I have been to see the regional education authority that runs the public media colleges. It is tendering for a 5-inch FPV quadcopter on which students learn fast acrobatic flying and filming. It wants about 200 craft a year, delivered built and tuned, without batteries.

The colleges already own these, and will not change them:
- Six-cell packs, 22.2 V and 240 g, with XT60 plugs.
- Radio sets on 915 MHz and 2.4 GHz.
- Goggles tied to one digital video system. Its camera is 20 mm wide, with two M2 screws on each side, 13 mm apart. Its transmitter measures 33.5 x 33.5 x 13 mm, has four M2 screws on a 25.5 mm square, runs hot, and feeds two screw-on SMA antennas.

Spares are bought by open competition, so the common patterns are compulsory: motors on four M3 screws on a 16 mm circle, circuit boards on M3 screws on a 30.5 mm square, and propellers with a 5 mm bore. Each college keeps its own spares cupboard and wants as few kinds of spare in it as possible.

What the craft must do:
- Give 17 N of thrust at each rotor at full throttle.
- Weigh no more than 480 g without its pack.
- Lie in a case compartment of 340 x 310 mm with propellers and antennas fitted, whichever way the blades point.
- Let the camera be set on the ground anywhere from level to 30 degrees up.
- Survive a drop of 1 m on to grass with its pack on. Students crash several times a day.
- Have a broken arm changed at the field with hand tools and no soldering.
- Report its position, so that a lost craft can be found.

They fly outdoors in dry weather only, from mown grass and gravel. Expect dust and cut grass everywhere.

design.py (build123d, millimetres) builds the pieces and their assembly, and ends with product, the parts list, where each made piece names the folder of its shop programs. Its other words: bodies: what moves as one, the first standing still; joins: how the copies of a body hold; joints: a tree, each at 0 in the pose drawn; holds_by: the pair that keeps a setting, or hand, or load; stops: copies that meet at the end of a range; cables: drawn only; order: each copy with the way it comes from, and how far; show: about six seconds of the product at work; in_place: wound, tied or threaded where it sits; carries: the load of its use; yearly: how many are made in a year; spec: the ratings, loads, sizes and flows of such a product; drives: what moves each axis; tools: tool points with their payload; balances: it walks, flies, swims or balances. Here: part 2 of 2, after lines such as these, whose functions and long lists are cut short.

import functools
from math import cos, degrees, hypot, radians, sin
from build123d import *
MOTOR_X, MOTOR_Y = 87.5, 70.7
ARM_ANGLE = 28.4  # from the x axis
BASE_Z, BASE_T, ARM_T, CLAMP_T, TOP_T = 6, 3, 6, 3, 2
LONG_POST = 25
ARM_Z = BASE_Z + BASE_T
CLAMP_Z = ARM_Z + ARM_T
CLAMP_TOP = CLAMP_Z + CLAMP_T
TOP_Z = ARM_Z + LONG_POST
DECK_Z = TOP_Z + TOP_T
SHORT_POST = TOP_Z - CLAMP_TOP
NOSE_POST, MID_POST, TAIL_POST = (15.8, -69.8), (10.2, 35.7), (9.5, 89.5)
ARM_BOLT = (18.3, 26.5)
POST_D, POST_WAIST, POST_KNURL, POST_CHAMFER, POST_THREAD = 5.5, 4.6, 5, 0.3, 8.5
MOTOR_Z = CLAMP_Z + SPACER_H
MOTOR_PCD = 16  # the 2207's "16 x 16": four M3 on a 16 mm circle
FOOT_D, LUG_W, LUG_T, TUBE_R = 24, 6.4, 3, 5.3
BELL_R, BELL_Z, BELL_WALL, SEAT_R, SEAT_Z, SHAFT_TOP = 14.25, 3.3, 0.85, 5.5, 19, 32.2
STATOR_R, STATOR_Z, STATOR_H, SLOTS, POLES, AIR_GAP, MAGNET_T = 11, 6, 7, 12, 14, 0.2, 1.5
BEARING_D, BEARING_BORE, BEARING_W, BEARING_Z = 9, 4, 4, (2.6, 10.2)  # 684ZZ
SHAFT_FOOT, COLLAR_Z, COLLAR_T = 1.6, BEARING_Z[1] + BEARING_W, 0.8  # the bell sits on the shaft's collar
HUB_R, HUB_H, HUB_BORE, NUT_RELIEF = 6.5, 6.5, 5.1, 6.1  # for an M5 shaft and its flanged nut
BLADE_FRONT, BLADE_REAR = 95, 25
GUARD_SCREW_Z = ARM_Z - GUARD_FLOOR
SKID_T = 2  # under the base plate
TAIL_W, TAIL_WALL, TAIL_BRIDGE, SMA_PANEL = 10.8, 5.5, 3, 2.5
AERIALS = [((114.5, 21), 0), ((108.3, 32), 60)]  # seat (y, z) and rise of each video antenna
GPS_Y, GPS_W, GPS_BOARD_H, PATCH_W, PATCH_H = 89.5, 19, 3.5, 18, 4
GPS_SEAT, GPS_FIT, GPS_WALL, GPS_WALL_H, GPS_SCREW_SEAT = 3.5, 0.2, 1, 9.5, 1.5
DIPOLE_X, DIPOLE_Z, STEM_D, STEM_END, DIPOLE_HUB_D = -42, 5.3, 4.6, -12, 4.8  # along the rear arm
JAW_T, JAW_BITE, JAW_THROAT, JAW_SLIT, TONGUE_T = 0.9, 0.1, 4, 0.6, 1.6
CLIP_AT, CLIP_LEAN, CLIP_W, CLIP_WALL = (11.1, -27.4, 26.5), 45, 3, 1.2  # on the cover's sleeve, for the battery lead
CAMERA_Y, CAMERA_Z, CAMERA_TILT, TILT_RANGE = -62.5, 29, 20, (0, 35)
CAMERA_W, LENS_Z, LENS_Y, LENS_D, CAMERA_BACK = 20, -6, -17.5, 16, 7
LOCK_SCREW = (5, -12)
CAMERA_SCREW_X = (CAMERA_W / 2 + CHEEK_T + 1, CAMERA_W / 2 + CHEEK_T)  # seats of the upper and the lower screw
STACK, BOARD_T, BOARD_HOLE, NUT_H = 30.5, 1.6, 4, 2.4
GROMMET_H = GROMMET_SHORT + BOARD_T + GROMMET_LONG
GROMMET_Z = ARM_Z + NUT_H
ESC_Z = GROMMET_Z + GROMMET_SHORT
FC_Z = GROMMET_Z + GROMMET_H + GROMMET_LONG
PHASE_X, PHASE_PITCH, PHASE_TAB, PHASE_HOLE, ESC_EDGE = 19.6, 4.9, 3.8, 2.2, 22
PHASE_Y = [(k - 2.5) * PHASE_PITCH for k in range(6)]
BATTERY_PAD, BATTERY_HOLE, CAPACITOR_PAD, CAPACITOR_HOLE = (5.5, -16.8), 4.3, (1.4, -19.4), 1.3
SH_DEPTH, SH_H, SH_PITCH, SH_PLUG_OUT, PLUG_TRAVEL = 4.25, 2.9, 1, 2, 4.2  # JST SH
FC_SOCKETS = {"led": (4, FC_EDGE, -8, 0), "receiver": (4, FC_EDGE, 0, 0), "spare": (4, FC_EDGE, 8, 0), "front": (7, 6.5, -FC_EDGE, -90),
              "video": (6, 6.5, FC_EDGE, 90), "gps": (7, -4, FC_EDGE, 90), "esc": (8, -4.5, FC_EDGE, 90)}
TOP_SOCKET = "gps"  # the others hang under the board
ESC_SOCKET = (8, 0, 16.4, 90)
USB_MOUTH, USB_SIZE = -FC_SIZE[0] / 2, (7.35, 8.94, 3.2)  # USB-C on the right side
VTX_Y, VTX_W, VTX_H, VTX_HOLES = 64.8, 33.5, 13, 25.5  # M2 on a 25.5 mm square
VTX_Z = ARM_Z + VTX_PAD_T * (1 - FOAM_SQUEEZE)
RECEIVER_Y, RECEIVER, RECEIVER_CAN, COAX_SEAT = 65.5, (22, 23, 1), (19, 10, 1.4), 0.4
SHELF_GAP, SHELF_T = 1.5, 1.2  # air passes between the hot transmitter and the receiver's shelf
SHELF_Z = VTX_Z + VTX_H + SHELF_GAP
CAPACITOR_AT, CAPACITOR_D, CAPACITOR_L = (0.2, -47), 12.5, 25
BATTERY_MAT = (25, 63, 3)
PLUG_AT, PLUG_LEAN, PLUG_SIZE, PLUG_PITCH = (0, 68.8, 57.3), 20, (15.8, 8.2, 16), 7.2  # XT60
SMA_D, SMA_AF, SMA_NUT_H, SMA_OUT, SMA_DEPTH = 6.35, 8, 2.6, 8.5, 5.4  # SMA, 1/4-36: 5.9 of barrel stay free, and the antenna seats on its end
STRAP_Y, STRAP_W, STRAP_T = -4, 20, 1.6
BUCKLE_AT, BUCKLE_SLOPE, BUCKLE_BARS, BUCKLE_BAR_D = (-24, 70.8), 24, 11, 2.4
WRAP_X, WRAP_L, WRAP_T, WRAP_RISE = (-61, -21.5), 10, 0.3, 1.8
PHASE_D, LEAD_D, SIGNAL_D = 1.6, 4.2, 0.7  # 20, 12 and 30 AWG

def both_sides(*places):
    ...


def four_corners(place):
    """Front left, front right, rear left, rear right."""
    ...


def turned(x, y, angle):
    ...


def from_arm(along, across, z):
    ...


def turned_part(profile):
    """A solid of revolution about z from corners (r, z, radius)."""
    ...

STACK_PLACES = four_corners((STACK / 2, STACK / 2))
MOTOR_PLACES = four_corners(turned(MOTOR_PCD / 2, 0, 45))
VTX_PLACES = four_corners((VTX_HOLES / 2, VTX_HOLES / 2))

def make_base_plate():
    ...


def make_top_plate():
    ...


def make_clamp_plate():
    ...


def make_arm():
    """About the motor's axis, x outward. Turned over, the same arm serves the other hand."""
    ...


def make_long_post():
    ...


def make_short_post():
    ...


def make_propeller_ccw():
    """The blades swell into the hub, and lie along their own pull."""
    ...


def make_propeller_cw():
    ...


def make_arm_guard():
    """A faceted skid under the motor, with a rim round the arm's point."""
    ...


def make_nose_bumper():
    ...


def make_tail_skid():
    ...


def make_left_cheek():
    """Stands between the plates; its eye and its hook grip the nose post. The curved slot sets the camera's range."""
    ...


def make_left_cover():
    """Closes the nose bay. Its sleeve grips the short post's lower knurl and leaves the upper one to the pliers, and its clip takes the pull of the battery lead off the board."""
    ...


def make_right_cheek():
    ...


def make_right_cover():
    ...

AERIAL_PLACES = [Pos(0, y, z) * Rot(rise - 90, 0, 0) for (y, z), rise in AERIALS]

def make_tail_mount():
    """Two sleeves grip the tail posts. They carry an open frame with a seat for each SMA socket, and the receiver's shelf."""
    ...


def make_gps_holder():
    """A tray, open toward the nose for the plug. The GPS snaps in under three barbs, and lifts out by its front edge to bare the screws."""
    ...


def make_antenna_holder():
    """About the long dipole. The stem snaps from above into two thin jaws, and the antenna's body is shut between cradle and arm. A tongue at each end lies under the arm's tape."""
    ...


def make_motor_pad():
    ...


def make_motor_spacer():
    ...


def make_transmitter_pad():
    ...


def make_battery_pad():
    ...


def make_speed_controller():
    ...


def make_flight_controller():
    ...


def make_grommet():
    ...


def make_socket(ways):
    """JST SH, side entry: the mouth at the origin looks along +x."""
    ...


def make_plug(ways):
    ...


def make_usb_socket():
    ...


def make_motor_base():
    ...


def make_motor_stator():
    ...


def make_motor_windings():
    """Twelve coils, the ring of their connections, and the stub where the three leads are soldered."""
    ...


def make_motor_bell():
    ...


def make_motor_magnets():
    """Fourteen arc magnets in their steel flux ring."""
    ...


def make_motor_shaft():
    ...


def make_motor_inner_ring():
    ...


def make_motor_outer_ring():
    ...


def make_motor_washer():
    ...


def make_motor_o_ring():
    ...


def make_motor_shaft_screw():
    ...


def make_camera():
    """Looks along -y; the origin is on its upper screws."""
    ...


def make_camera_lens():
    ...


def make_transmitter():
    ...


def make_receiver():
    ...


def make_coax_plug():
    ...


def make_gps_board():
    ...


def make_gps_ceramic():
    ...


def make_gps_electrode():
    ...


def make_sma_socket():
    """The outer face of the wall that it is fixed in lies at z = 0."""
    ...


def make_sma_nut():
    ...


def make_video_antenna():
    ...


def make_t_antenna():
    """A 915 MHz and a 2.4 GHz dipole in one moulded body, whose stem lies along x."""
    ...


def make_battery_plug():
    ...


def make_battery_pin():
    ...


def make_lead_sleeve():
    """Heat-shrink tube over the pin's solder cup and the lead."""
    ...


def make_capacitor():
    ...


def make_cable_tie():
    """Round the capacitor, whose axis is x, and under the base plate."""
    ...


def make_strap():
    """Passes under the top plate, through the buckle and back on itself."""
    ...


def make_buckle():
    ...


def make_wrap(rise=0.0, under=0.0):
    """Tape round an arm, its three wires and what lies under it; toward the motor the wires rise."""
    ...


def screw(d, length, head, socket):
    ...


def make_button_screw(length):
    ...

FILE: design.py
def make_cap_screw(length):
    return screw(2, length, [(1.9, 0), (1.9, 1.8), (1.7, 2)], 1.5)


def nut(d, flats, height, crown=0.0):
    with BuildPart(mode=Mode.PRIVATE) as part:
        with BuildSketch():
            RegularPolygon(flats / 2, 6, major_radius=False)
        extrude(amount=height)
        add(turned_part([(d / 2, 0), (0.48 * flats, 0), (0.6 * flats, 0.07 * flats), (0.6 * flats, height - 0.07 * flats), (0.48 * flats, height), (d / 2, height)]), mode=Mode.INTERSECT)
        if crown:
            add(turned_part([(d / 2, height), (0.47 * flats, height), (0.47 * flats, crown, 0.7), (d / 2 + 0.3, crown), (d / 2, crown - 0.4)]))
    return part.part


def make_nut():
    return nut(3, 5.5, NUT_H)


def make_lock_nut():
    return nut(3, 5.5, NUT_H, 4)


def make_propeller_nut():
    with BuildPart() as flanged:
        add(nut(5, 8, 5, 7))
        add(turned_part([(2.5, 0), (5.9, 0), (5.9, 0.8), (3.8, 1.8), (2.5, 1.8)]))
    return flanged.part


# ---------------------------------------------------------------- Places
CORNERS = ["front left", "front right", "rear left", "rear right"]
HEADINGS = [-ARM_ANGLE, 180 + ARM_ANGLE, ARM_ANGLE, 180 - ARM_ANGLE]
ARM_PLACES = [Pos(x, y) * Rot(0, 0, a) for (x, y), a in zip(four_corners((MOTOR_X, MOTOR_Y)), HEADINGS)]
STATORS = [place * Pos(0, 0, MOTOR_Z) for place in ARM_PLACES]
ROTORS = [Pos(x, y, MOTOR_Z) * Rot(0, 0, a) for (x, y), a in zip(four_corners((MOTOR_X, MOTOR_Y)), (BLADE_FRONT, 180 - BLADE_FRONT, BLADE_REAR, 180 - BLADE_REAR))]
CAMERA = Pos(0, CAMERA_Y, CAMERA_Z) * Rot(-CAMERA_TILT, 0, 0)
PLUG = Pos(PLUG_AT) * Rot(-PLUG_LEAN, 0, 0)
PLUG_PINS = [PLUG * Pos(side * PLUG_PITCH / 2, 0) for side in (1, -1)]
CAPACITOR = Pos(*CAPACITOR_AT, ARM_Z + CAPACITOR_D / 2)
RECEIVER_Z, GPS_Z = SHELF_Z + SHELF_T, DECK_Z + GPS_SEAT
COAX_Z = RECEIVER_Z + RECEIVER[2] + COAX_SEAT
COAX_PLUGS = both_sides((8, RECEIVER_Y + 8.5))
FC_MOUTH_Z, ESC_MOUTH_Z = FC_Z - SH_H / 2, ESC_Z + BOARD_T + SH_H / 2
SOCKETS = {name: Pos(x, y, FC_MOUTH_Z) * Rot(0, 0, heading) * Rot(180, 0, 0) for name, (_, x, y, heading) in FC_SOCKETS.items()}
SOCKETS[TOP_SOCKET] = Pos(0, 0, BOARD_T + SH_H) * SOCKETS[TOP_SOCKET] * Rot(180, 0, 0)
SOCKETS["compass"] = Pos(0, GPS_Y - GPS_W / 2, GPS_Z + SH_H / 2) * Rot(0, 0, -90) * Rot(180, 0, 0)
SOCKETS["harness"] = Pos(*ESC_SOCKET[1:3], ESC_MOUTH_Z) * Rot(0, 0, ESC_SOCKET[3])
UPWARD = Rot(180, 0, 0)  # a screw that goes in from below

if __name__ == "__main__":
    arm, guard, clamp, motor_pad = make_arm(), make_arm_guard(), make_clamp_plate(), make_motor_pad()
    long_post, short_post, ccw, cw = make_long_post(), make_short_post(), make_propeller_ccw(), make_propeller_cw()
    m3 = {length: make_button_screw(length) for length in (10, 12, 18, 25)}
    m2 = {length: make_cap_screw(length) for length in (6, 8)}
    plain_nut, lock_nut, prop_nut, grommet = make_nut(), make_lock_nut(), make_propeller_nut(), make_grommet()
    base, stator, windings, bell, magnets, shaft = make_motor_base(), make_motor_stator(), make_motor_windings(), make_motor_bell(), make_motor_magnets(), make_motor_shaft()
    inner, outer, washer, o_ring, shaft_screw = make_motor_inner_ring(), make_motor_outer_ring(), make_motor_washer(), make_motor_o_ring(), make_motor_shaft_screw()
    socket, plug = {n: make_socket(n) for n in (4, 6, 7, 8)}, {n: make_plug(n) for n in (4, 6, 7, 8)}
    sma, sma_nut, aerial, dipoles, holder = make_sma_socket(), make_sma_nut(), make_video_antenna(), make_t_antenna(), make_antenna_holder()
    pin, sleeve, coax_plug, spacer = make_battery_pin(), make_lead_sleeve(), make_coax_plug(), make_motor_spacer()
    root_wrap, motor_wrap, rear_root_wrap, rear_motor_wrap = (make_wrap(rise, under) for under in (0, TONGUE_T) for rise in (0, WRAP_RISE))
    turned_over = Pos(0, 0, ARM_T) * Rot(180, 0, 0)
    assembly = Compound(children=[
        Pos(0, 0, BASE_Z) * make_base_plate(),  # Base plate-1
        *[place * Pos(0, 0, ARM_Z) * (turned_over if k in (0, 3) else Pos()) * arm for k, place in enumerate(ARM_PLACES)],  # Arm
        *[Pos(0, 0, CLAMP_Z) * Rot(0, 0, a) * clamp for a in (180, 0)],  # Clamp plate
        Pos(0, 0, TOP_Z) * make_top_plate(),  # Top plate-1
        *[Pos(x, y, ARM_Z) * long_post for x, y in both_sides(NOSE_POST, TAIL_POST)],  # Long post
        *[Pos(x, y, CLAMP_TOP) * short_post for x, y in four_corners(MID_POST)],  # Short post
        *[Pos(x, y, BASE_Z) * UPWARD * m3[18] for x, y in four_corners(ARM_BOLT)],  # Arm bolt
        *[Pos(x, y, CLAMP_TOP) * Rot(0, 0, a) * lock_nut for (x, y), a in zip(four_corners(ARM_BOLT), HEADINGS)],  # Arm nut
        *[Pos(x, y, BASE_Z) * UPWARD * m3[18] for x, y in four_corners(MID_POST)],  # Arm screw
        *[Pos(x, y, BASE_Z - SKID_T) * UPWARD * m3[12] for x, y in both_sides(NOSE_POST, TAIL_POST)],  # Post screw
        *[Pos(x, y, DECK_Z) * m3[10] for x, y in both_sides(NOSE_POST) + four_corners(MID_POST)],  # Deck screw
        *[Pos(x, y, DECK_Z + GPS_SCREW_SEAT) * m3[10] for x, y in both_sides(TAIL_POST)],  # Tail screw
        *[place * guard for place in ARM_PLACES],  # Arm guard
        *[place * Pos(0, 0, CLAMP_Z) * motor_pad for place in ARM_PLACES],  # Motor pad
        *[place * Pos(x, y, CLAMP_Z) * spacer for place in ARM_PLACES for x, y in MOTOR_PLACES],  # Motor spacer
        *[place * Pos(x, y, GUARD_SCREW_Z) * UPWARD * m3[12] for place in ARM_PLACES for x, y in MOTOR_PLACES],  # Motor screw
        *[place * base for place in STATORS],  # Motor base
        *[place * stator for place in STATORS],  # Motor stator
        *[place * windings for place in STATORS],  # Motor windings
        *[place * Pos(0, 0, z) * outer for z in BEARING_Z for place in STATORS],  # Motor bearing outer ring
        *[place * Pos(0, 0, z) * inner for z in BEARING_Z for place in ROTORS],  # Motor bearing inner ring
        *[place * bell for place in ROTORS],  # Motor bell
        *[place * magnets for place in ROTORS],  # Motor magnets
        *[place * shaft for place in ROTORS],  # Motor shaft
        *[place * Pos(0, 0, BEARING_Z[0] - 0.4) * washer for place in ROTORS],  # Motor washer
        *[place * Pos(0, 0, SHAFT_FOOT + 0.3) * o_ring for place in ROTORS],  # Motor O-ring
        *[place * Pos(0, 0, SHAFT_FOOT) * shaft_screw for place in ROTORS],  # Motor shaft screw
        *[place * Pos(0, 0, SEAT_Z) * ccw for place in (ROTORS[0], ROTORS[3])],  # Propeller CCW
        *[place * Pos(0, 0, SEAT_Z) * cw for place in (ROTORS[1], ROTORS[2])],  # Propeller CW
        *[place * Pos(0, 0, SEAT_Z + HUB_H) * prop_nut for place in ROTORS],  # Propeller nut
        *[place * Pos(WRAP_X[0], 0, ARM_Z) * root_wrap for place in ARM_PLACES[:2]],  # Root tape
        *[place * Pos(WRAP_X[1], 0, ARM_Z) * motor_wrap for place in ARM_PLACES[:2]],  # Motor tape
        *[place * Pos(WRAP_X[0], 0, ARM_Z) * rear_root_wrap for place in ARM_PLACES[2:]],  # Rear root tape
        *[place * Pos(WRAP_X[1], 0, ARM_Z) * rear_motor_wrap for place in ARM_PLACES[2:]],  # Rear motor tape
        *[Pos(x, y, BASE_Z) * UPWARD * m3[25] for x, y in STACK_PLACES],  # Stack screw
        *[Pos(x, y, ARM_Z) * plain_nut for x, y in STACK_PLACES],  # Stack nut
        *[Pos(x, y, GROMMET_Z + 2 * GROMMET_H) * lock_nut for x, y in STACK_PLACES],  # Stack lock nut
        *[Pos(x, y, GROMMET_Z) * way * grommet for way in (Pos(), Pos(0, 0, 2 * GROMMET_H) * UPWARD) for x, y in STACK_PLACES],  # Grommet
        Pos(0, 0, ESC_Z) * make_speed_controller(),  # Speed controller-1
        Pos(0, 0, FC_Z) * make_flight_controller(),  # Flight controller-1
        *[SOCKETS[name] * socket[4] for name in ("receiver", "led", "spare")],  # Socket 4-way
        *[SOCKETS[name] * socket[6] for name in ("video", "compass")],  # Socket 6-way
        *[SOCKETS[name] * socket[7] for name in ("gps", "front")],  # Socket 7-way
        *[SOCKETS[name] * socket[8] for name in ("esc", "harness")],  # Socket 8-way
        SOCKETS["receiver"] * plug[4],  # Plug 4-way-1
        *[SOCKETS[name] * plug[6] for name in ("video", "compass")],  # Plug 6-way
        SOCKETS["gps"] * plug[7],  # Plug 7-way-1
        *[SOCKETS[name] * plug[8] for name in ("esc", "harness")],  # Plug 8-way
        Pos(USB_MOUTH, 0, FC_Z + BOARD_T + USB_SIZE[2] / 2) * make_usb_socket(),  # USB socket-1
        CAPACITOR * Rot(0, 90, 0) * make_capacitor(),  # Capacitor-1
        CAPACITOR * make_cable_tie(),  # Cable tie-1
        PLUG * make_battery_plug(),  # Battery plug-1
        *[place * pin for place in PLUG_PINS],  # Battery plug pin
        *[place * sleeve for place in PLUG_PINS],  # Lead sleeve
        Pos() * make_nose_bumper(),  # Nose bumper-1
        Pos() * make_left_cheek(),  # Left cheek-1
        Pos() * make_right_cheek(),  # Right cheek-1
        Pos() * make_left_cover(),  # Left cover-1
        Pos() * make_right_cover(),  # Right cover-1
        CAMERA * make_camera(),  # Camera-1
        CAMERA * Pos(0, LENS_Y + 1.5, LENS_Z) * Rot(90, 0, 0) * make_camera_lens(),  # Camera lens-1
        *[CAMERA * Pos(side * x, y, z) * Rot(0, side * 90, 0) * m2[6] for x, (y, z) in zip(CAMERA_SCREW_X, ((0, 0), LOCK_SCREW)) for side in (1, -1)],  # Camera screw
        Pos(0, VTX_Y, ARM_Z) * make_transmitter_pad(),  # Transmitter pad-1
        Pos(0, VTX_Y, VTX_Z) * make_transmitter(),  # Video transmitter-1
        *[Pos(x, VTX_Y + y, BASE_Z) * UPWARD * m2[8] for x, y in VTX_PLACES],  # Transmitter screw
        Pos(0, RECEIVER_Y, RECEIVER_Z) * make_receiver(),  # Receiver-1
        *[Pos(x, y, COAX_Z) * coax_plug for x, y in COAX_PLUGS],  # Receiver antenna plug
        Pos(0, 0, BASE_Z - SKID_T) * make_tail_skid(),  # Tail skid-1
        Pos() * make_tail_mount(),  # Tail mount-1
        *[place * sma for place in AERIAL_PLACES],  # SMA socket
        *[place * sma_nut for place in AERIAL_PLACES],  # SMA nut
        *[place * aerial for place in AERIAL_PLACES],  # Video antenna
        Pos(0, 0, DECK_Z) * make_gps_holder(),  # GPS holder-1
        Pos(0, GPS_Y, GPS_Z) * make_gps_board(),  # GPS board-1
        Pos(0, GPS_Y, GPS_Z + GPS_BOARD_H) * make_gps_ceramic(),  # GPS ceramic-1
        Pos(0, GPS_Y, GPS_Z + GPS_BOARD_H + PATCH_H) * make_gps_electrode(),  # GPS electrode-1
        *[place * Pos(DIPOLE_X, 0, DIPOLE_Z) * holder for place in ARM_PLACES[2:]],  # Antenna holder
        *[place * Pos(DIPOLE_X, 0, DIPOLE_Z) * dipoles for place in ARM_PLACES[2:]],  # T antenna
        Pos(0, 0, DECK_Z) * make_battery_pad(),  # Battery pad-1
        Pos(0, STRAP_Y) * make_strap(),  # Strap-1
        Pos(BUCKLE_AT[0], STRAP_Y, BUCKLE_AT[1]) * Rot(0, -BUCKLE_SLOPE, 0) * make_buckle(),  # Strap buckle-1
    ])


# ---------------------------------------------------------------- Wiring
def cable(d, finish, points, first=None, last=None, body="frame"):
    """A cable through points; each heading follows from the neighbours. body carries the first point."""
    p = [Vector(q) for q in points]
    legs = [(b - a).normalized() for a, b in zip(p, p[1:])]
    ways = [Vector(first or legs[0]), *(a + b for a, b in zip(legs, legs[1:])), Vector(last or legs[-1])]
    return {"d": d, "finish": finish, "through": [[body if k == 0 else "frame", [round(v, 2) for v in q], [round(v, 3) for v in way.normalized()]] for k, (q, way) in enumerate(zip(p, ways))]}


def ribbon(colours, points, first, last, across=()):
    """The wires of one plug, side by side along x, or along the first vectors of across."""
    sides = [Vector(a) for a in across] + [Vector(1, 0, 0)] * len(points)
    return [cable(SIGNAL_D, f"{colour} rubber", [Vector(p) + side * (k - (len(colours) - 1) / 2) * SH_PITCH for p, side in zip(points, sides)], first, last) for k, colour in enumerate(colours)]


PHASE_BENDS = [[(14.2, 28.1, 19.6), (11.4, 21.7, 20), (10.4, 14.1, 18.9), (13.9, 11.3, 17.2)], [(13.1, 29.4, 18.9), (10.6, 23.1, 19), (9.6, 13.7, 17.5), (13.9, 8.3, 16.7)],
               [(12.1, 30.7, 19.1), (9.3, 24.4, 19.3), (9, 13, 19.6), (12.9, 4, 17.1)]]  # between grommet and battery lead


def phase_wire(side, end, k):
    """From the windings along the arm, between its nut and its post, round the grommet and out to pad k."""
    across, on_top, on_clamp = (k - 1) * (PHASE_D + 0.05), CLAMP_Z + PHASE_D / 2 + 0.15, CLAMP_TOP + PHASE_D / 2 + 0.2
    run = [(-9.5, MOTOR_Z + 2), (-13, MOTOR_Z + 1.7), (-20, on_top + 0.9), (-27, on_top + 0.05), (-32, on_top), (-55, on_top), (-66, on_top)]
    points = [from_arm(along, across, z) for along, z in run] + [from_arm(-72, across - 0.4, on_top + 1.7), from_arm(-78, across - 0.7, on_clamp)]
    points += PHASE_BENDS[k] + [(PHASE_X - 1, PHASE_Y[5 - k], ESC_Z + BOARD_T + PHASE_HOLE / 2)]
    return cable(PHASE_D, "black rubber", [(side * x, end * y, z) for x, y, z in points])


def tinned_end(side, y):
    """The stripped end of a phase wire, in its solder."""
    z = ESC_Z + BOARD_T + PHASE_HOLE / 2
    return cable(PHASE_HOLE, "chrome", [(side * (PHASE_X - 1), y, z), (side * (ESC_EDGE - 0.8), y, z)])


def battery_joint(side):
    """The core of a battery lead, turned down through its pad and soldered."""
    return cable(LEAD_D, "chrome", [(side * BATTERY_PAD[0], BATTERY_PAD[1], z) for z in (ESC_Z, ESC_Z + BOARD_T + LEAD_D / 2)])


def battery_lead(side):
    """From its pad through the cover's clip, outside the strap, to the plug, 1 clear of the plates' edges. The left one is minus. Fine-stranded silicone wire takes the turn at the clip."""
    run = [(*BATTERY_PAD, ESC_Z + BOARD_T + LEAD_D / 2 + 0.1), (6, -22.9, 19.5), (7.8, -26.1, 22.7), CLIP_AT, (15.2, -26, 30.1), (18.9, -21.6, 32.5), (21.3, -10.2, 32.8), (20.8, 2, 32.4), (19.9, 15, 32.4),
           (14.5, 23.5, 31.1), (6.7, 31.3, 29.7), (2.6, 39.5, 28), (2.3, 50.6, 28.7), (2.2, 56.2, 31.7), (2.5, 60.4, 36.7)]
    rise = [(PLUG_PINS[side < 0] * Pos(0, 0, z)).position for z in (-16, -10, -4)]
    return cable(LEAD_D, "black rubber", [(side * x, y, z) for x, y, z in run] + rise)


def capacitor_lead(side):
    """The upper lead is plus, and goes to the right pad. The two run side by side, and are soldered through the board."""
    start = CAPACITOR.position + Vector(-CAPACITOR_L / 2, 0, -2.5 * side)
    bend = [(-14.9, -44.7, 13.6), (-14.4, -41.6, 16.1), (-10.9, -40.6, 18.6), (-2.7, -39.3, 20.1)] if side > 0 else [(-14.2, -45.1, 17.7), (-13.7, -42.4, 18.1), (-9.9, -40.9, 20.1), (-3.5, -39, 21.4)]
    run = [(side * 0.65, -32, 20), (side * 0.65, -25, 19.3), (side * CAPACITOR_PAD[0], CAPACITOR_PAD[1] - 1.2, 17.4), (side * CAPACITOR_PAD[0], CAPACITOR_PAD[1], ESC_Z + BOARD_T)]
    return cable(1.2, "black rubber" if side > 0 else "red rubber", [start, *bend, *run], (-1, 0.3, 0), (0, 0, -1))


def antenna_coax(side):
    run = [from_arm(DIPOLE_X + STEM_END, 0, DIPOLE_Z), from_arm(-60, -2.8, DIPOLE_Z + 0.2), from_arm(-66, -8.6, 8), (29, 29, 18), (23.5, 35, 26), (17.5, 47, 30), (10.5, 61, 30.4),
           (COAX_PLUGS[0][0], COAX_PLUGS[0][1] - 4, COAX_Z + 1.2)]
    return cable(1.2, "black rubber", [(side * x, y, z) for x, y, z in run], last=(0, 1, -0.2))


def pigtail(k):
    tail = [(AERIAL_PLACES[k] * Pos(0, 0, -SMA_PANEL - z)).position for z in (4, 6)]
    return cable(1.4, "black rubber", tail + [((-1) ** k * 1.5, 96, 18 + 2 * k), ((-1) ** k * 3, 88, 17.5), ((-1) ** k * 3, VTX_Y + VTX_W / 2, 17.5)])

def plug_back(name, empty=0):
    """The middle of a plug's wires; its last ways may be empty."""
    return (SOCKETS[name] * Pos(SH_PLUG_OUT, -empty * SH_PITCH / 2, 0)).position


VTX_FRONT = VTX_Y - VTX_W / 2
# Rails
#   Battery, 22.2 V (25.2 V full), 140 A peak: XT60 plug, two 12 AWG leads, capacitor, and through two shunts the speed controller. Pulling the plug is the only isolation; there is no switch or fuse.
#   Its transistors bear 40 V and its converters 36 V. Ceramics stand at every half bridge, and both boards have suppressors.
#   The pack is not part of the craft. The flight controller measures its voltage and current, eases each burst back to 60 A, and warns of overload and before it runs flat. A radio switch or a lost signal stops the motors.
#   10 V and 3.3 V on the speed controller: its gate drivers, its four processors and the shunts' amplifier.
#   12 V 1.2 A on the flight controller: video transmitter (0.75 A, 6-way plug), and through it the camera (coaxial cable).
#   5 V 1.2 A on the flight controller: receiver (4-way plug), GPS with compass (7-way plug at the board, 6-way at the module), and the 3.3 V of processor, gyro, barometer and memory.
# Loads and signals
#   Each motor, 19 A steady and 35 A peak: three 20 AWG wires from its own bridge, which senses the rotor by its back EMF. The motors have no brakes or encoders.
#   8-way harness, in a slack loop behind the stack: four motor signals, on which the rotor speeds return, the current signal, battery voltage and two grounds.
#   GPS lead, from the red wire on: 5 V, ground, two serial lines, SCL, SDA. A half twist behind the stack takes pins 6 to 1 of the flight controller to pins 1 to 6 of the GPS
#   USB-C: a suppressor array behind the socket clamps both data lines to ground.
#   Antennas: a pigtail from the transmitter to each SMA socket, a coaxial lead from the receiver to each T antenna.
CABLES = [
    *[phase_wire(side, end, k) for end in (-1, 1) for side in (1, -1) for k in range(3)],
    *[tinned_end(side, y) for side in (1, -1) for y in PHASE_Y],
    *[lead(side) for lead in (battery_lead, battery_joint, capacitor_lead, antenna_coax) for side in (1, -1)],
    *[pigtail(k) for k in range(2)],
    cable(1.8, "black rubber", [(CAMERA * Pos(0, CAMERA_BACK, -3)).position, (0, -48, 26), (0, -36, 27), (0, -20, 28.4), (1.6, 12, 28.6), (1.8, 24, 27.6), (0.8, 35, 24.6), (-0.6, 42, 20), (-1.5, VTX_FRONT, 18)],
          (0, 1, -0.1), (0, 1, 0), "camera"),
    *ribbon(["white", "white", "white", "white", "yellow", "red", "black", "black"],
            [plug_back("harness"), (-0.3, 22.5, 16.3), (-1, 27.5, 18.5), (-2, 32, 18.6), (-2.8, 34.6, 21), (-3.4, 32, 23.4), (-4.2, 27, 22.7), plug_back("esc")], (0, 1, 0), (0, -1, 0)),
    *ribbon(["red", "black", "black", "black", "black", "black"], [plug_back("video"), (5.8, 27, 21.8), (4.3, 35, 20.6), (4.2, 42, 19.8), (4.2, VTX_FRONT, 19.5)], (0, 1, 0), (0, 1, 0)),
    *ribbon(["black", "black", "black", "black", "black", "red"],
            [plug_back("gps", empty=1), (-3.5, 26, 26.4), (-3.5, 31.5, 25.7), (-3.4, 40, 24.9), (-2.8, 48, 25.4), (-2, 54, 27.2), (-1, 59, 29.1), (0, 66, 32), (0, 70, 37), (0, 74, 40.4), plug_back("compass")],
            (0, 1, 0), (0, 1, 0), [(-1, 0, 0), (0, 0, 1)]),
    *ribbon(["black", "black", "black", "red"], [plug_back("receiver"), (23.6, 0, 24.8), (20.8, 0, 27.6), (12, 2, 27.8), (6.5, 12, 27.6), (5.4, 24, 26.2), (5, 36, 24.2), (5.6, 46, 24.6),
                                                 (6.5, RECEIVER_Y - RECEIVER[1] / 2, RECEIVER_Z + RECEIVER[2] / 2)], (1, 0, 0), (0, 1, 0), [(0, 1, 0), (0, 1, 0), (0, 1, 0), (0.5, 0.85, 0)]),
]


# ---------------------------------------------------------------- The product
def copies(name, *numbers):
    """Copies by their numbers; one number n alone stands for 1 to n."""
    return [f"{name}-{n}" for n in (range(1, numbers[0] + 1) if len(numbers) == 1 else numbers)]


def made(folder, material, finish, **more):
    return {"folder": folder, "material": material, "finish": finish, **more}


def bought(name, material, finish, grams, *threads):
    return {"bought": name, "material": material, "finish": finish, "grams": grams, **({"threads": list(threads)} if threads else {})}


def thread(male, d, pitch, start, end):
    return {"male": male, "d": d, "pitch": pitch, "from": list(start), "to": list(end)}


def light_screw(length, lock=""):
    return {"bought": f"ISO7380 M3x{length}{lock}", "material": "aluminium 7075-T6", "finish": "aluminium"}


def fixed_half(n):
    return [f"Motor {part}-{n}" for part in ("base", "stator", "windings")] + copies("Motor bearing outer ring", n, n + 4)


def turning_half(n):
    return [f"Motor {part}-{n}" for part in ("bell", "magnets", "shaft", "washer", "O-ring", "shaft screw")] + copies("Motor bearing inner ring", n, n + 4)


def put(names, way=(0, 0, 1), travel=40):
    return {"put": [names] if isinstance(names, str) else names, "from": list(way), "travel": travel}


def plug_in(name, heading):
    """Down in front of the socket, then straight into its mouth."""
    return {"put": [name], "path": [[*turned(PLUG_TRAVEL, 0, heading), 0], [0, 0, 20]]}


LOCKED = " with thread lock"
CARBON, PRINTED, MATT = "phenolic laminate", "PA12", "#1c1c1c plastic"
MOTOR = "brushless outrunner motor 2207, 1800 KV, 25.2 V 36 A, shaft M5"
CAMERA_UNIT, GPS_UNIT, XT60, STRAP = "FPV camera, 20 mm wide, 1/1.3 inch sensor", "GPS module with compass, 18 x 18 patch, 5 V", "XT60 plug, male, 60 A", "battery strap 20 x 250 with buckle"
PROPELLERS = ["Propeller CCW-1", "Propeller CW-1", "Propeller CW-2", "Propeller CCW-2"]
DOWN, SMA_PITCH = (0, 0, -1), 25.4 / 36
AERIAL_WAYS = [(0, *turned(1, 0, rise)) for _, rise in AERIALS]
POST_THREADS = {LONG_POST: [thread(False, 3, 0.5, (0, 0, z), (0, 0, z + POST_THREAD)) for z in (0, LONG_POST - POST_THREAD)],
                SHORT_POST: [thread(False, 3, 0.5, (0, 0, 0), (0, 0, SHORT_POST))]}  # the short post's two threads meet
BOARD_SOCKETS = copies("Socket 4-way", 3) + copies("Socket 7-way", 2) + ["Socket 6-way-1", "Socket 8-way-1"]
MATED = [("Plug 8-way-1", "Socket 8-way-1", "esc"), ("Plug 6-way-1", "Socket 6-way-1", "video"), ("Plug 7-way-1", "Socket 7-way-1", "gps"), ("Plug 4-way-1", "Socket 4-way-1", "receiver")]

product = {
    "name": "5-inch FPV quadcopter",
    "yearly": 200,
    "pieces": {
        "Base plate": made("base_plate", CARBON, "#242424 plastic"),
        "Arm": made("arm", CARBON, "#242424 plastic"),
        "Clamp plate": made("clamp_plate", CARBON, "#242424 plastic"),
        "Top plate": made("top_plate", CARBON, "#2c2c2c plastic"),
        "Long post": made("long_post", "aluminium 6061-T6", "aluminium", threads=POST_THREADS[LONG_POST]),
        "Short post": made("short_post", "aluminium 6061-T6", "aluminium", threads=POST_THREADS[SHORT_POST]),
        **{name: made(name.lower().replace(" ", "_"), PRINTED, MATT) for name in
           ("Arm guard", "Nose bumper", "Left cheek", "Right cheek", "Left cover", "Right cover", "Tail skid", "Tail mount", "GPS holder", "Antenna holder")},
        "Motor pad": made("motor_pad", "foam", "black foam"),
        "Transmitter pad": made("transmitter_pad", "foam", "black foam"),
        "Battery pad": made("battery_pad", "rubber", "#45423f rubber"),
        "Speed controller": made("speed_controller", "FR4", "black plastic"),
        "Flight controller": made("flight_controller", "FR4", "black plastic"),
        "Arm bolt": light_screw(18), "Arm screw": light_screw(18, LOCKED), "Post screw": light_screw(12, LOCKED),
        "Deck screw": light_screw(10, LOCKED), "Tail screw": light_screw(10, LOCKED),
        "Motor screw": {"bought": "ISO7380 M3x12" + LOCKED, "finish": "blackened steel"},
        "Stack screw": {"bought": "ISO7380 M3x25"},
        "Camera screw": {"bought": "ISO4762 M2x6" + LOCKED, "finish": "blackened steel"},
        "Transmitter screw": {"bought": "ISO4762 M2x8" + LOCKED, "finish": "blackened steel"},
        "Arm nut": {"bought": "ISO10511 M3"},
        "Stack nut": {"bought": "ISO4032 M3"},
        "Stack lock nut": {"bought": "ISO10511 M3", "finish": "blackened steel"},
        "Propeller CCW": bought("propeller 5.1 x 3.6 inch, three blades, anticlockwise, 5 mm bore, balanced", "PC", "#c4dcf0 clear", 4.2),
        "Propeller CW": bought("propeller 5.1 x 3.6 inch, three blades, clockwise, 5 mm bore, balanced", "PC", "#c4dcf0 clear", 4.2),
        "Motor spacer": bought("spacer for M3, 6 across, 2 long", "aluminium 6061-T6", "black anodised", 0.11),
        "Propeller nut": bought("flanged nylon-insert lock nut M5", "aluminium 7075-T6", "black anodised", 0.7, thread(False, 5, 0.8, (0, 0, 0), (0, 0, 6.5))),
        "Grommet": bought("stack grommet M3 x 8 for a 4 mm hole", "silicone", "black rubber", 0.15),
        "Motor base": bought(MOTOR, "aluminium 7075-T6", "black anodised", 3.6, *[thread(False, 3, 0.5, (x, y, 0), (x, y, LUG_T)) for x, y in MOTOR_PLACES]),
        "Motor stator": bought(MOTOR, "electrical steel M270-35A", "steel", 7.6),
        "Motor windings": bought(MOTOR, "copper", "copper", 6.2),
        "Motor bearing outer ring": bought(MOTOR, "bearing steel 100Cr6", "steel", 0.7),
        "Motor bearing inner ring": bought(MOTOR, "bearing steel 100Cr6", "steel", 0.3),
        "Motor bell": bought(MOTOR, "aluminium 7075-T6", "black anodised", 4.3),
        "Motor magnets": bought(MOTOR, "neodymium magnets in a steel ring", "steel", 7.6),
        "Motor shaft": bought(MOTOR, "steel", "steel", 2.6, thread(True, 5, 0.8, (0, 0, SEAT_Z + 3), (0, 0, SHAFT_TOP))),
        "Motor washer": bought(MOTOR, "brass", "brass", 0.04),
        "Motor O-ring": bought(MOTOR, "rubber NBR", "black rubber", 0.01),
        "Motor shaft screw": bought(MOTOR, "steel", "blackened steel", 0.35),
        "Root tape": bought("PVC tape, 10 wide", "PVC", "black plastic", 0.2),
        **{name: bought("PVC tape, 10 wide, two turns", "PVC", "black plastic", 0.2) for name in ("Motor tape", "Rear root tape", "Rear motor tape")},
        **{f"Socket {n}-way": bought(f"JST SH socket SM0{n}B, 1 A", "PA6", "#e8e2d0 plastic", 0.1) for n in (4, 6, 7, 8)},
        "Plug 4-way": bought("JST SH plug SHR-04V", "PA6", "black plastic", 0.05),
        **{f"Plug {n}-way": bought(f"JST SH plug SHR-0{n}V", "PA6", "#e8e2d0 plastic", 0.05) for n in (6, 7, 8)},
        "USB socket": bought("USB-C receptacle, 16 pins", "stainless steel 304", "steel", 0.7),
        "Capacitor": bought("electrolytic capacitor 1000 uF 50 V, low ESR", "aluminium", "#1c3a5e plastic", 4),
        "Cable tie": bought("cable tie 2.5 wide, nylon", "PA6", "black plastic", 0.3),
        "Battery plug": bought(XT60, "PA6", MATT, 1.3),
        "Battery plug pin": bought(XT60, "brass", "gold", 1.2),
        "Lead sleeve": bought("heat-shrink tube 5 x 16", "rubber", "black rubber", 0.15),
        "Camera": bought(CAMERA_UNIT, "aluminium", MATT, 15, *[thread(False, 2, 0.4, (side * CAMERA_W / 2, y, z), (side * (CAMERA_W / 2 - 4), y, z)) for y, z in ((0, 0), LOCK_SCREW) for side in (1, -1)]),
        "Camera lens": bought(CAMERA_UNIT, "glass", "#14121c plastic", 1),
        "Video transmitter": bought("digital video transmitter 5.8 GHz, 7.4 to 26.4 V", "aluminium", "#2a2a2a paint", 17, *[thread(False, 2, 0.4, (x, y, 0), (x, y, 5)) for x, y in VTX_PLACES]),
        "Receiver": bought("radio receiver 915 MHz and 2.4 GHz, 5 V", "FR4", "black plastic", 2.5),
        "Receiver antenna plug": bought("U.FL coaxial plug", "brass", "gold", 0.05),
        "SMA socket": bought("SMA bulkhead socket, 11 mm barrel, on a pigtail", "brass", "gold", 2.2, thread(True, SMA_D, SMA_PITCH, (0, 0, -1), (0, 0, SMA_OUT))),
        "SMA nut": bought("SMA panel nut 1/4-36 with washer", "brass", "gold", 0.6, thread(False, SMA_D, SMA_PITCH, (0, 0, 0), (0, 0, SMA_NUT_H))),
        "Video antenna": bought("stubby antenna 5.8 GHz, left-hand polarised, SMA", "PC", "black plastic", 4.5, thread(False, SMA_D, SMA_PITCH, (0, 0, SMA_OUT - SMA_DEPTH), (0, 0, SMA_OUT))),
        "GPS board": bought(GPS_UNIT, "FR4", "black plastic", 2),
        "GPS ceramic": bought(GPS_UNIT, "ceramic", "#a5694a plastic", 5),
        "GPS electrode": bought(GPS_UNIT, "silver", "#d8d6d2 paint", 0.1),
        "T antenna": bought("T antenna, 915 MHz and 2.4 GHz", "PVC", "black plastic", 3),
        "Strap": bought(STRAP, "fabric", "#1e1e1e fabric", 4),
        "Strap buckle": bought(STRAP, "acetal (POM)", "black plastic", 1),
    },
    "bodies": {
        "frame": ["Base plate-1"],
        **{f"{corner} rotor": turning_half(n) + [PROPELLERS[n - 1], f"Propeller nut-{n}"] for n, corner in enumerate(CORNERS, 1)},
        "camera": ["Camera-1", "Camera lens-1", *copies("Camera screw", 4)],
    },
    "joins": [
        *[[name, "Flight controller-1", "solder"] for name in BOARD_SOCKETS + ["USB socket-1"]],
        ["Socket 8-way-2", "Speed controller-1", "solder"], ["Socket 6-way-2", "GPS board-1", "solder"],
        # The plugs hold by small detents in their sockets
        *[[plug_name, socket_name, "press"] for plug_name, socket_name, _ in MATED],
        ["Plug 8-way-2", "Socket 8-way-2", "press"], ["Plug 6-way-2", "Socket 6-way-2", "press"],
        *[[f"{hand} {piece}-1", f"{length} post-{n}", "press"] for n, hand in ((1, "Left"), (2, "Right")) for piece, length in (("cheek", "Long"), ("cover", "Short"))],
        *[["Tail mount-1", name, "press"] for name in copies("Long post", 3, 4)],
        *[[f"{tape}-{n}", f"Arm-{n}", "glue"] for tape in ("Root tape", "Motor tape") for n in (1, 2)],
        *[[f"{tape}-{n}", name, "glue"] for tape in ("Rear root tape", "Rear motor tape") for n in (1, 2) for name in (f"Arm-{n + 2}", f"Antenna holder-{n}")],
        *[[f"T antenna-{n}", f"Antenna holder-{n}", "snap"] for n in (1, 2)],
        *[[f"Lead sleeve-{n}", f"Battery plug pin-{n}", "crimp"] for n in (1, 2)],  # shrunk on by heat
        *[[f"Receiver antenna plug-{n}", "Receiver-1", "press"] for n in (1, 2)],  # a U.FL plug clicks on with a spring collar
        ["Cable tie-1", "Capacitor-1", "tie"],
        ["Strap-1", "Top plate-1", "tie"],  # looped round the plate, and tight only with a pack in it
        ["GPS board-1", "GPS holder-1", "snap"],
        ["Receiver-1", "Tail mount-1", "glue"], ["Battery pad-1", "Top plate-1", "glue"],  # double-sided tape
    ],
    "joints": [
        *[{"name": corner, "type": "hinge", "on": "frame", "moves": f"{corner} rotor", "at": [x, y, MOTOR_Z + STATOR_Z], "axis": [0, 0, 1]} for corner, (x, y) in zip(CORNERS, four_corners((MOTOR_X, MOTOR_Y)))],
        {"name": "camera tilt", "type": "hinge", "on": "frame", "moves": "camera", "at": [0, CAMERA_Y, CAMERA_Z], "axis": [-1, 0, 0],
         "range": [t - CAMERA_TILT for t in TILT_RANGE], "holds_by": ["Left cheek-1", "Camera-1"]},
    ],
    # The camera is set with its four screws eased, and they are then drawn tight on the cheeks
    "stops": [{"joint": "camera tilt", "at": t - CAMERA_TILT, "between": ["Camera screw-3", "Left cheek-1"]} for t in TILT_RANGE],
    # 0.0053 N m an ampere: 19 A steady, 35 A peak; 30,000 rpm under load
    "drives": [{"joint": corner, "by": [f"Motor base-{n}", f"Motor bell-{n}"], "rated": 0.1, "peak": 0.19, "speed": 180000, "brake": False} for n, corner in enumerate(CORNERS, 1)],
    # The load is the 240 g pack
    "tools": [{"on": "Battery pad-1", "at": [0, 0, DECK_Z + BATTERY_MAT[2]], "payload_kg": 0.24}],
    "balances": True,  # it flies
    "carries": [{"on": ["Battery pad-1"], "newtons": 25}],  # the 240 g pack at the 10 g of full thrust
    "cables": CABLES,
    "order": [
        {"put": ["Base plate-1"]},
        put(copies("Stack screw", 4), DOWN), put(copies("Stack nut", 4)),
        *[put(name) for name in copies("Arm", 4)], put(copies("Clamp plate", 2)),
        put(copies("Arm bolt", 4) + copies("Arm screw", 4), DOWN), put(copies("Arm nut", 4)), put(copies("Short post", 4)),
        put(["Nose bumper-1", "Tail skid-1"], DOWN), put(copies("Post screw", 4), DOWN), put(copies("Long post", 4)),
        put(copies("Arm guard", 4), DOWN), put(copies("Motor pad", 4)), put(copies("Motor spacer", 16)),
        *[put(fixed_half(n) + turning_half(n)) for n in range(1, 5)], put(copies("Motor screw", 16), DOWN),
        # Both battery leads are soldered into the lower board on the bench; the phase wires and the capacitor's leads follow while it lies open
        {"group": "lower board", "steps": [{"put": ["Speed controller-1"]}, put("Socket 8-way-2"), plug_in("Plug 8-way-2", ESC_SOCKET[3]), put(copies("Grommet", 4))]},
        put("@lower board"),
        put("Capacitor-1"), {"put": ["Cable tie-1"], "in_place": "tied"},
        {"group": "upper board", "steps": [{"put": ["Flight controller-1"]}, put([name for name in BOARD_SOCKETS if name != "Socket 7-way-1"], DOWN), put(["Socket 7-way-1", "USB socket-1"]),
                                           put(copies("Grommet", 5, 6, 7, 8), DOWN)]},
        put("@upper board"), put(copies("Stack lock nut", 4)),
        put("Transmitter pad-1"), put("Video transmitter-1"), put(copies("Transmitter screw", 4), DOWN),
        # The upper board's plugs go in at its edges once it is fixed, the harness first
        *[plug_in(name, FC_SOCKETS[at][3]) for name, _, at in MATED],
        {"group": "camera set", "steps": [{"put": ["Camera-1", "Camera lens-1"]},
                                          *[put(name, (side, 0, 0), 15) for side, hand, n in ((1, "Left", 1), (-1, "Right", 2)) for name in (f"{hand} cheek-1", f"{hand} cover-1", copies("Camera screw", n, n + 2))]]},
        put("@camera set"),
        {"group": "tail", "steps": [{"put": ["Tail mount-1"]},
                                    {"put": ["SMA socket-2"], "path": [[-(SMA_OUT + TAIL_WALL + 0.5) * v for v in AERIAL_WAYS[1]], [0, -25, 0], [0, 0, -30]]}, put("SMA nut-2", AERIAL_WAYS[1], 15),
                                    {"put": ["SMA socket-1"], "path": [[0, -25, 0], [0, 0, -2], [0, -50, 0]]}, put("SMA nut-1", AERIAL_WAYS[0], 15)]},
        put("@tail"), put("Receiver-1"), put(copies("Receiver antenna plug", 2)),
        # The battery leads are pressed into the covers' clips, and their free ends and the GPS lead passed up through the deck's window
        put("Top plate-1"), put(copies("Deck screw", 6)), put("GPS holder-1"), put(copies("Tail screw", 2)),
        {"group": "GPS", "steps": [{"put": ["GPS board-1", "GPS ceramic-1", "GPS electrode-1"]}, put("Socket 6-way-2", DOWN)]},
        put("@GPS"), plug_in("Plug 6-way-2", -90),
        # The plug is soldered to the leads' ends above the deck. It fits back through the window, so the deck lifts off over it
        {"group": "XT60", "steps": [{"put": ["Battery plug-1", *copies("Battery plug pin", 2)]}, put(copies("Lead sleeve", 2), (0, *turned(0, -1, -PLUG_LEAN)), 20)]},
        put("@XT60"),
        put("Battery pad-1"), put("Strap buckle-1"), {"put": ["Strap-1"], "in_place": "threaded"},
        *[step for n in (1, 2) for step in ({"group": f"antenna {n}", "steps": [{"put": [f"Antenna holder-{n}"]}, put(f"T antenna-{n}")]}, put(f"@antenna {n}", DOWN))],
        {"put": [name for tape in ("Root tape", "Motor tape", "Rear root tape", "Rear motor tape") for name in copies(tape, 2)], "in_place": "wound"},
        *[put(f"Video antenna-{n}", way, 20) for n, way in enumerate(AERIAL_WAYS, 1)],
        put(PROPELLERS), put(copies("Propeller nut", 4)),
    ],
    "show": [
        {"move": {"camera tilt": -20}, "seconds": 0.6}, {"move": {"camera tilt": 15}, "seconds": 0.8},
        *[{"move": dict(zip(CORNERS, (ccw_turn, -cw_turn, -cw_turn, ccw_turn))), "seconds": seconds, "steady": True}
          for ccw_turn, cw_turn, seconds in ((360, 360, 1), (2160, 2160, 1.6), (3600, 2880, 1.2), (3960, 3240, 0.8))],
        {"move": {"camera tilt": 0}, "seconds": 0.5},
    ],
    "spec": {
        "grams": 430, "volts": 22.2,  # without the pack
        "loads": [{"on": f"Motor base-{n}", "newtons": 17, "way": [0, 0, 1]} for n in range(1, 5)],  # full thrust
        "mates": [["Base plate-1", "holes 30.5"], ["Arm-1", f"PCD {MOTOR_PCD}"]],
    },
}
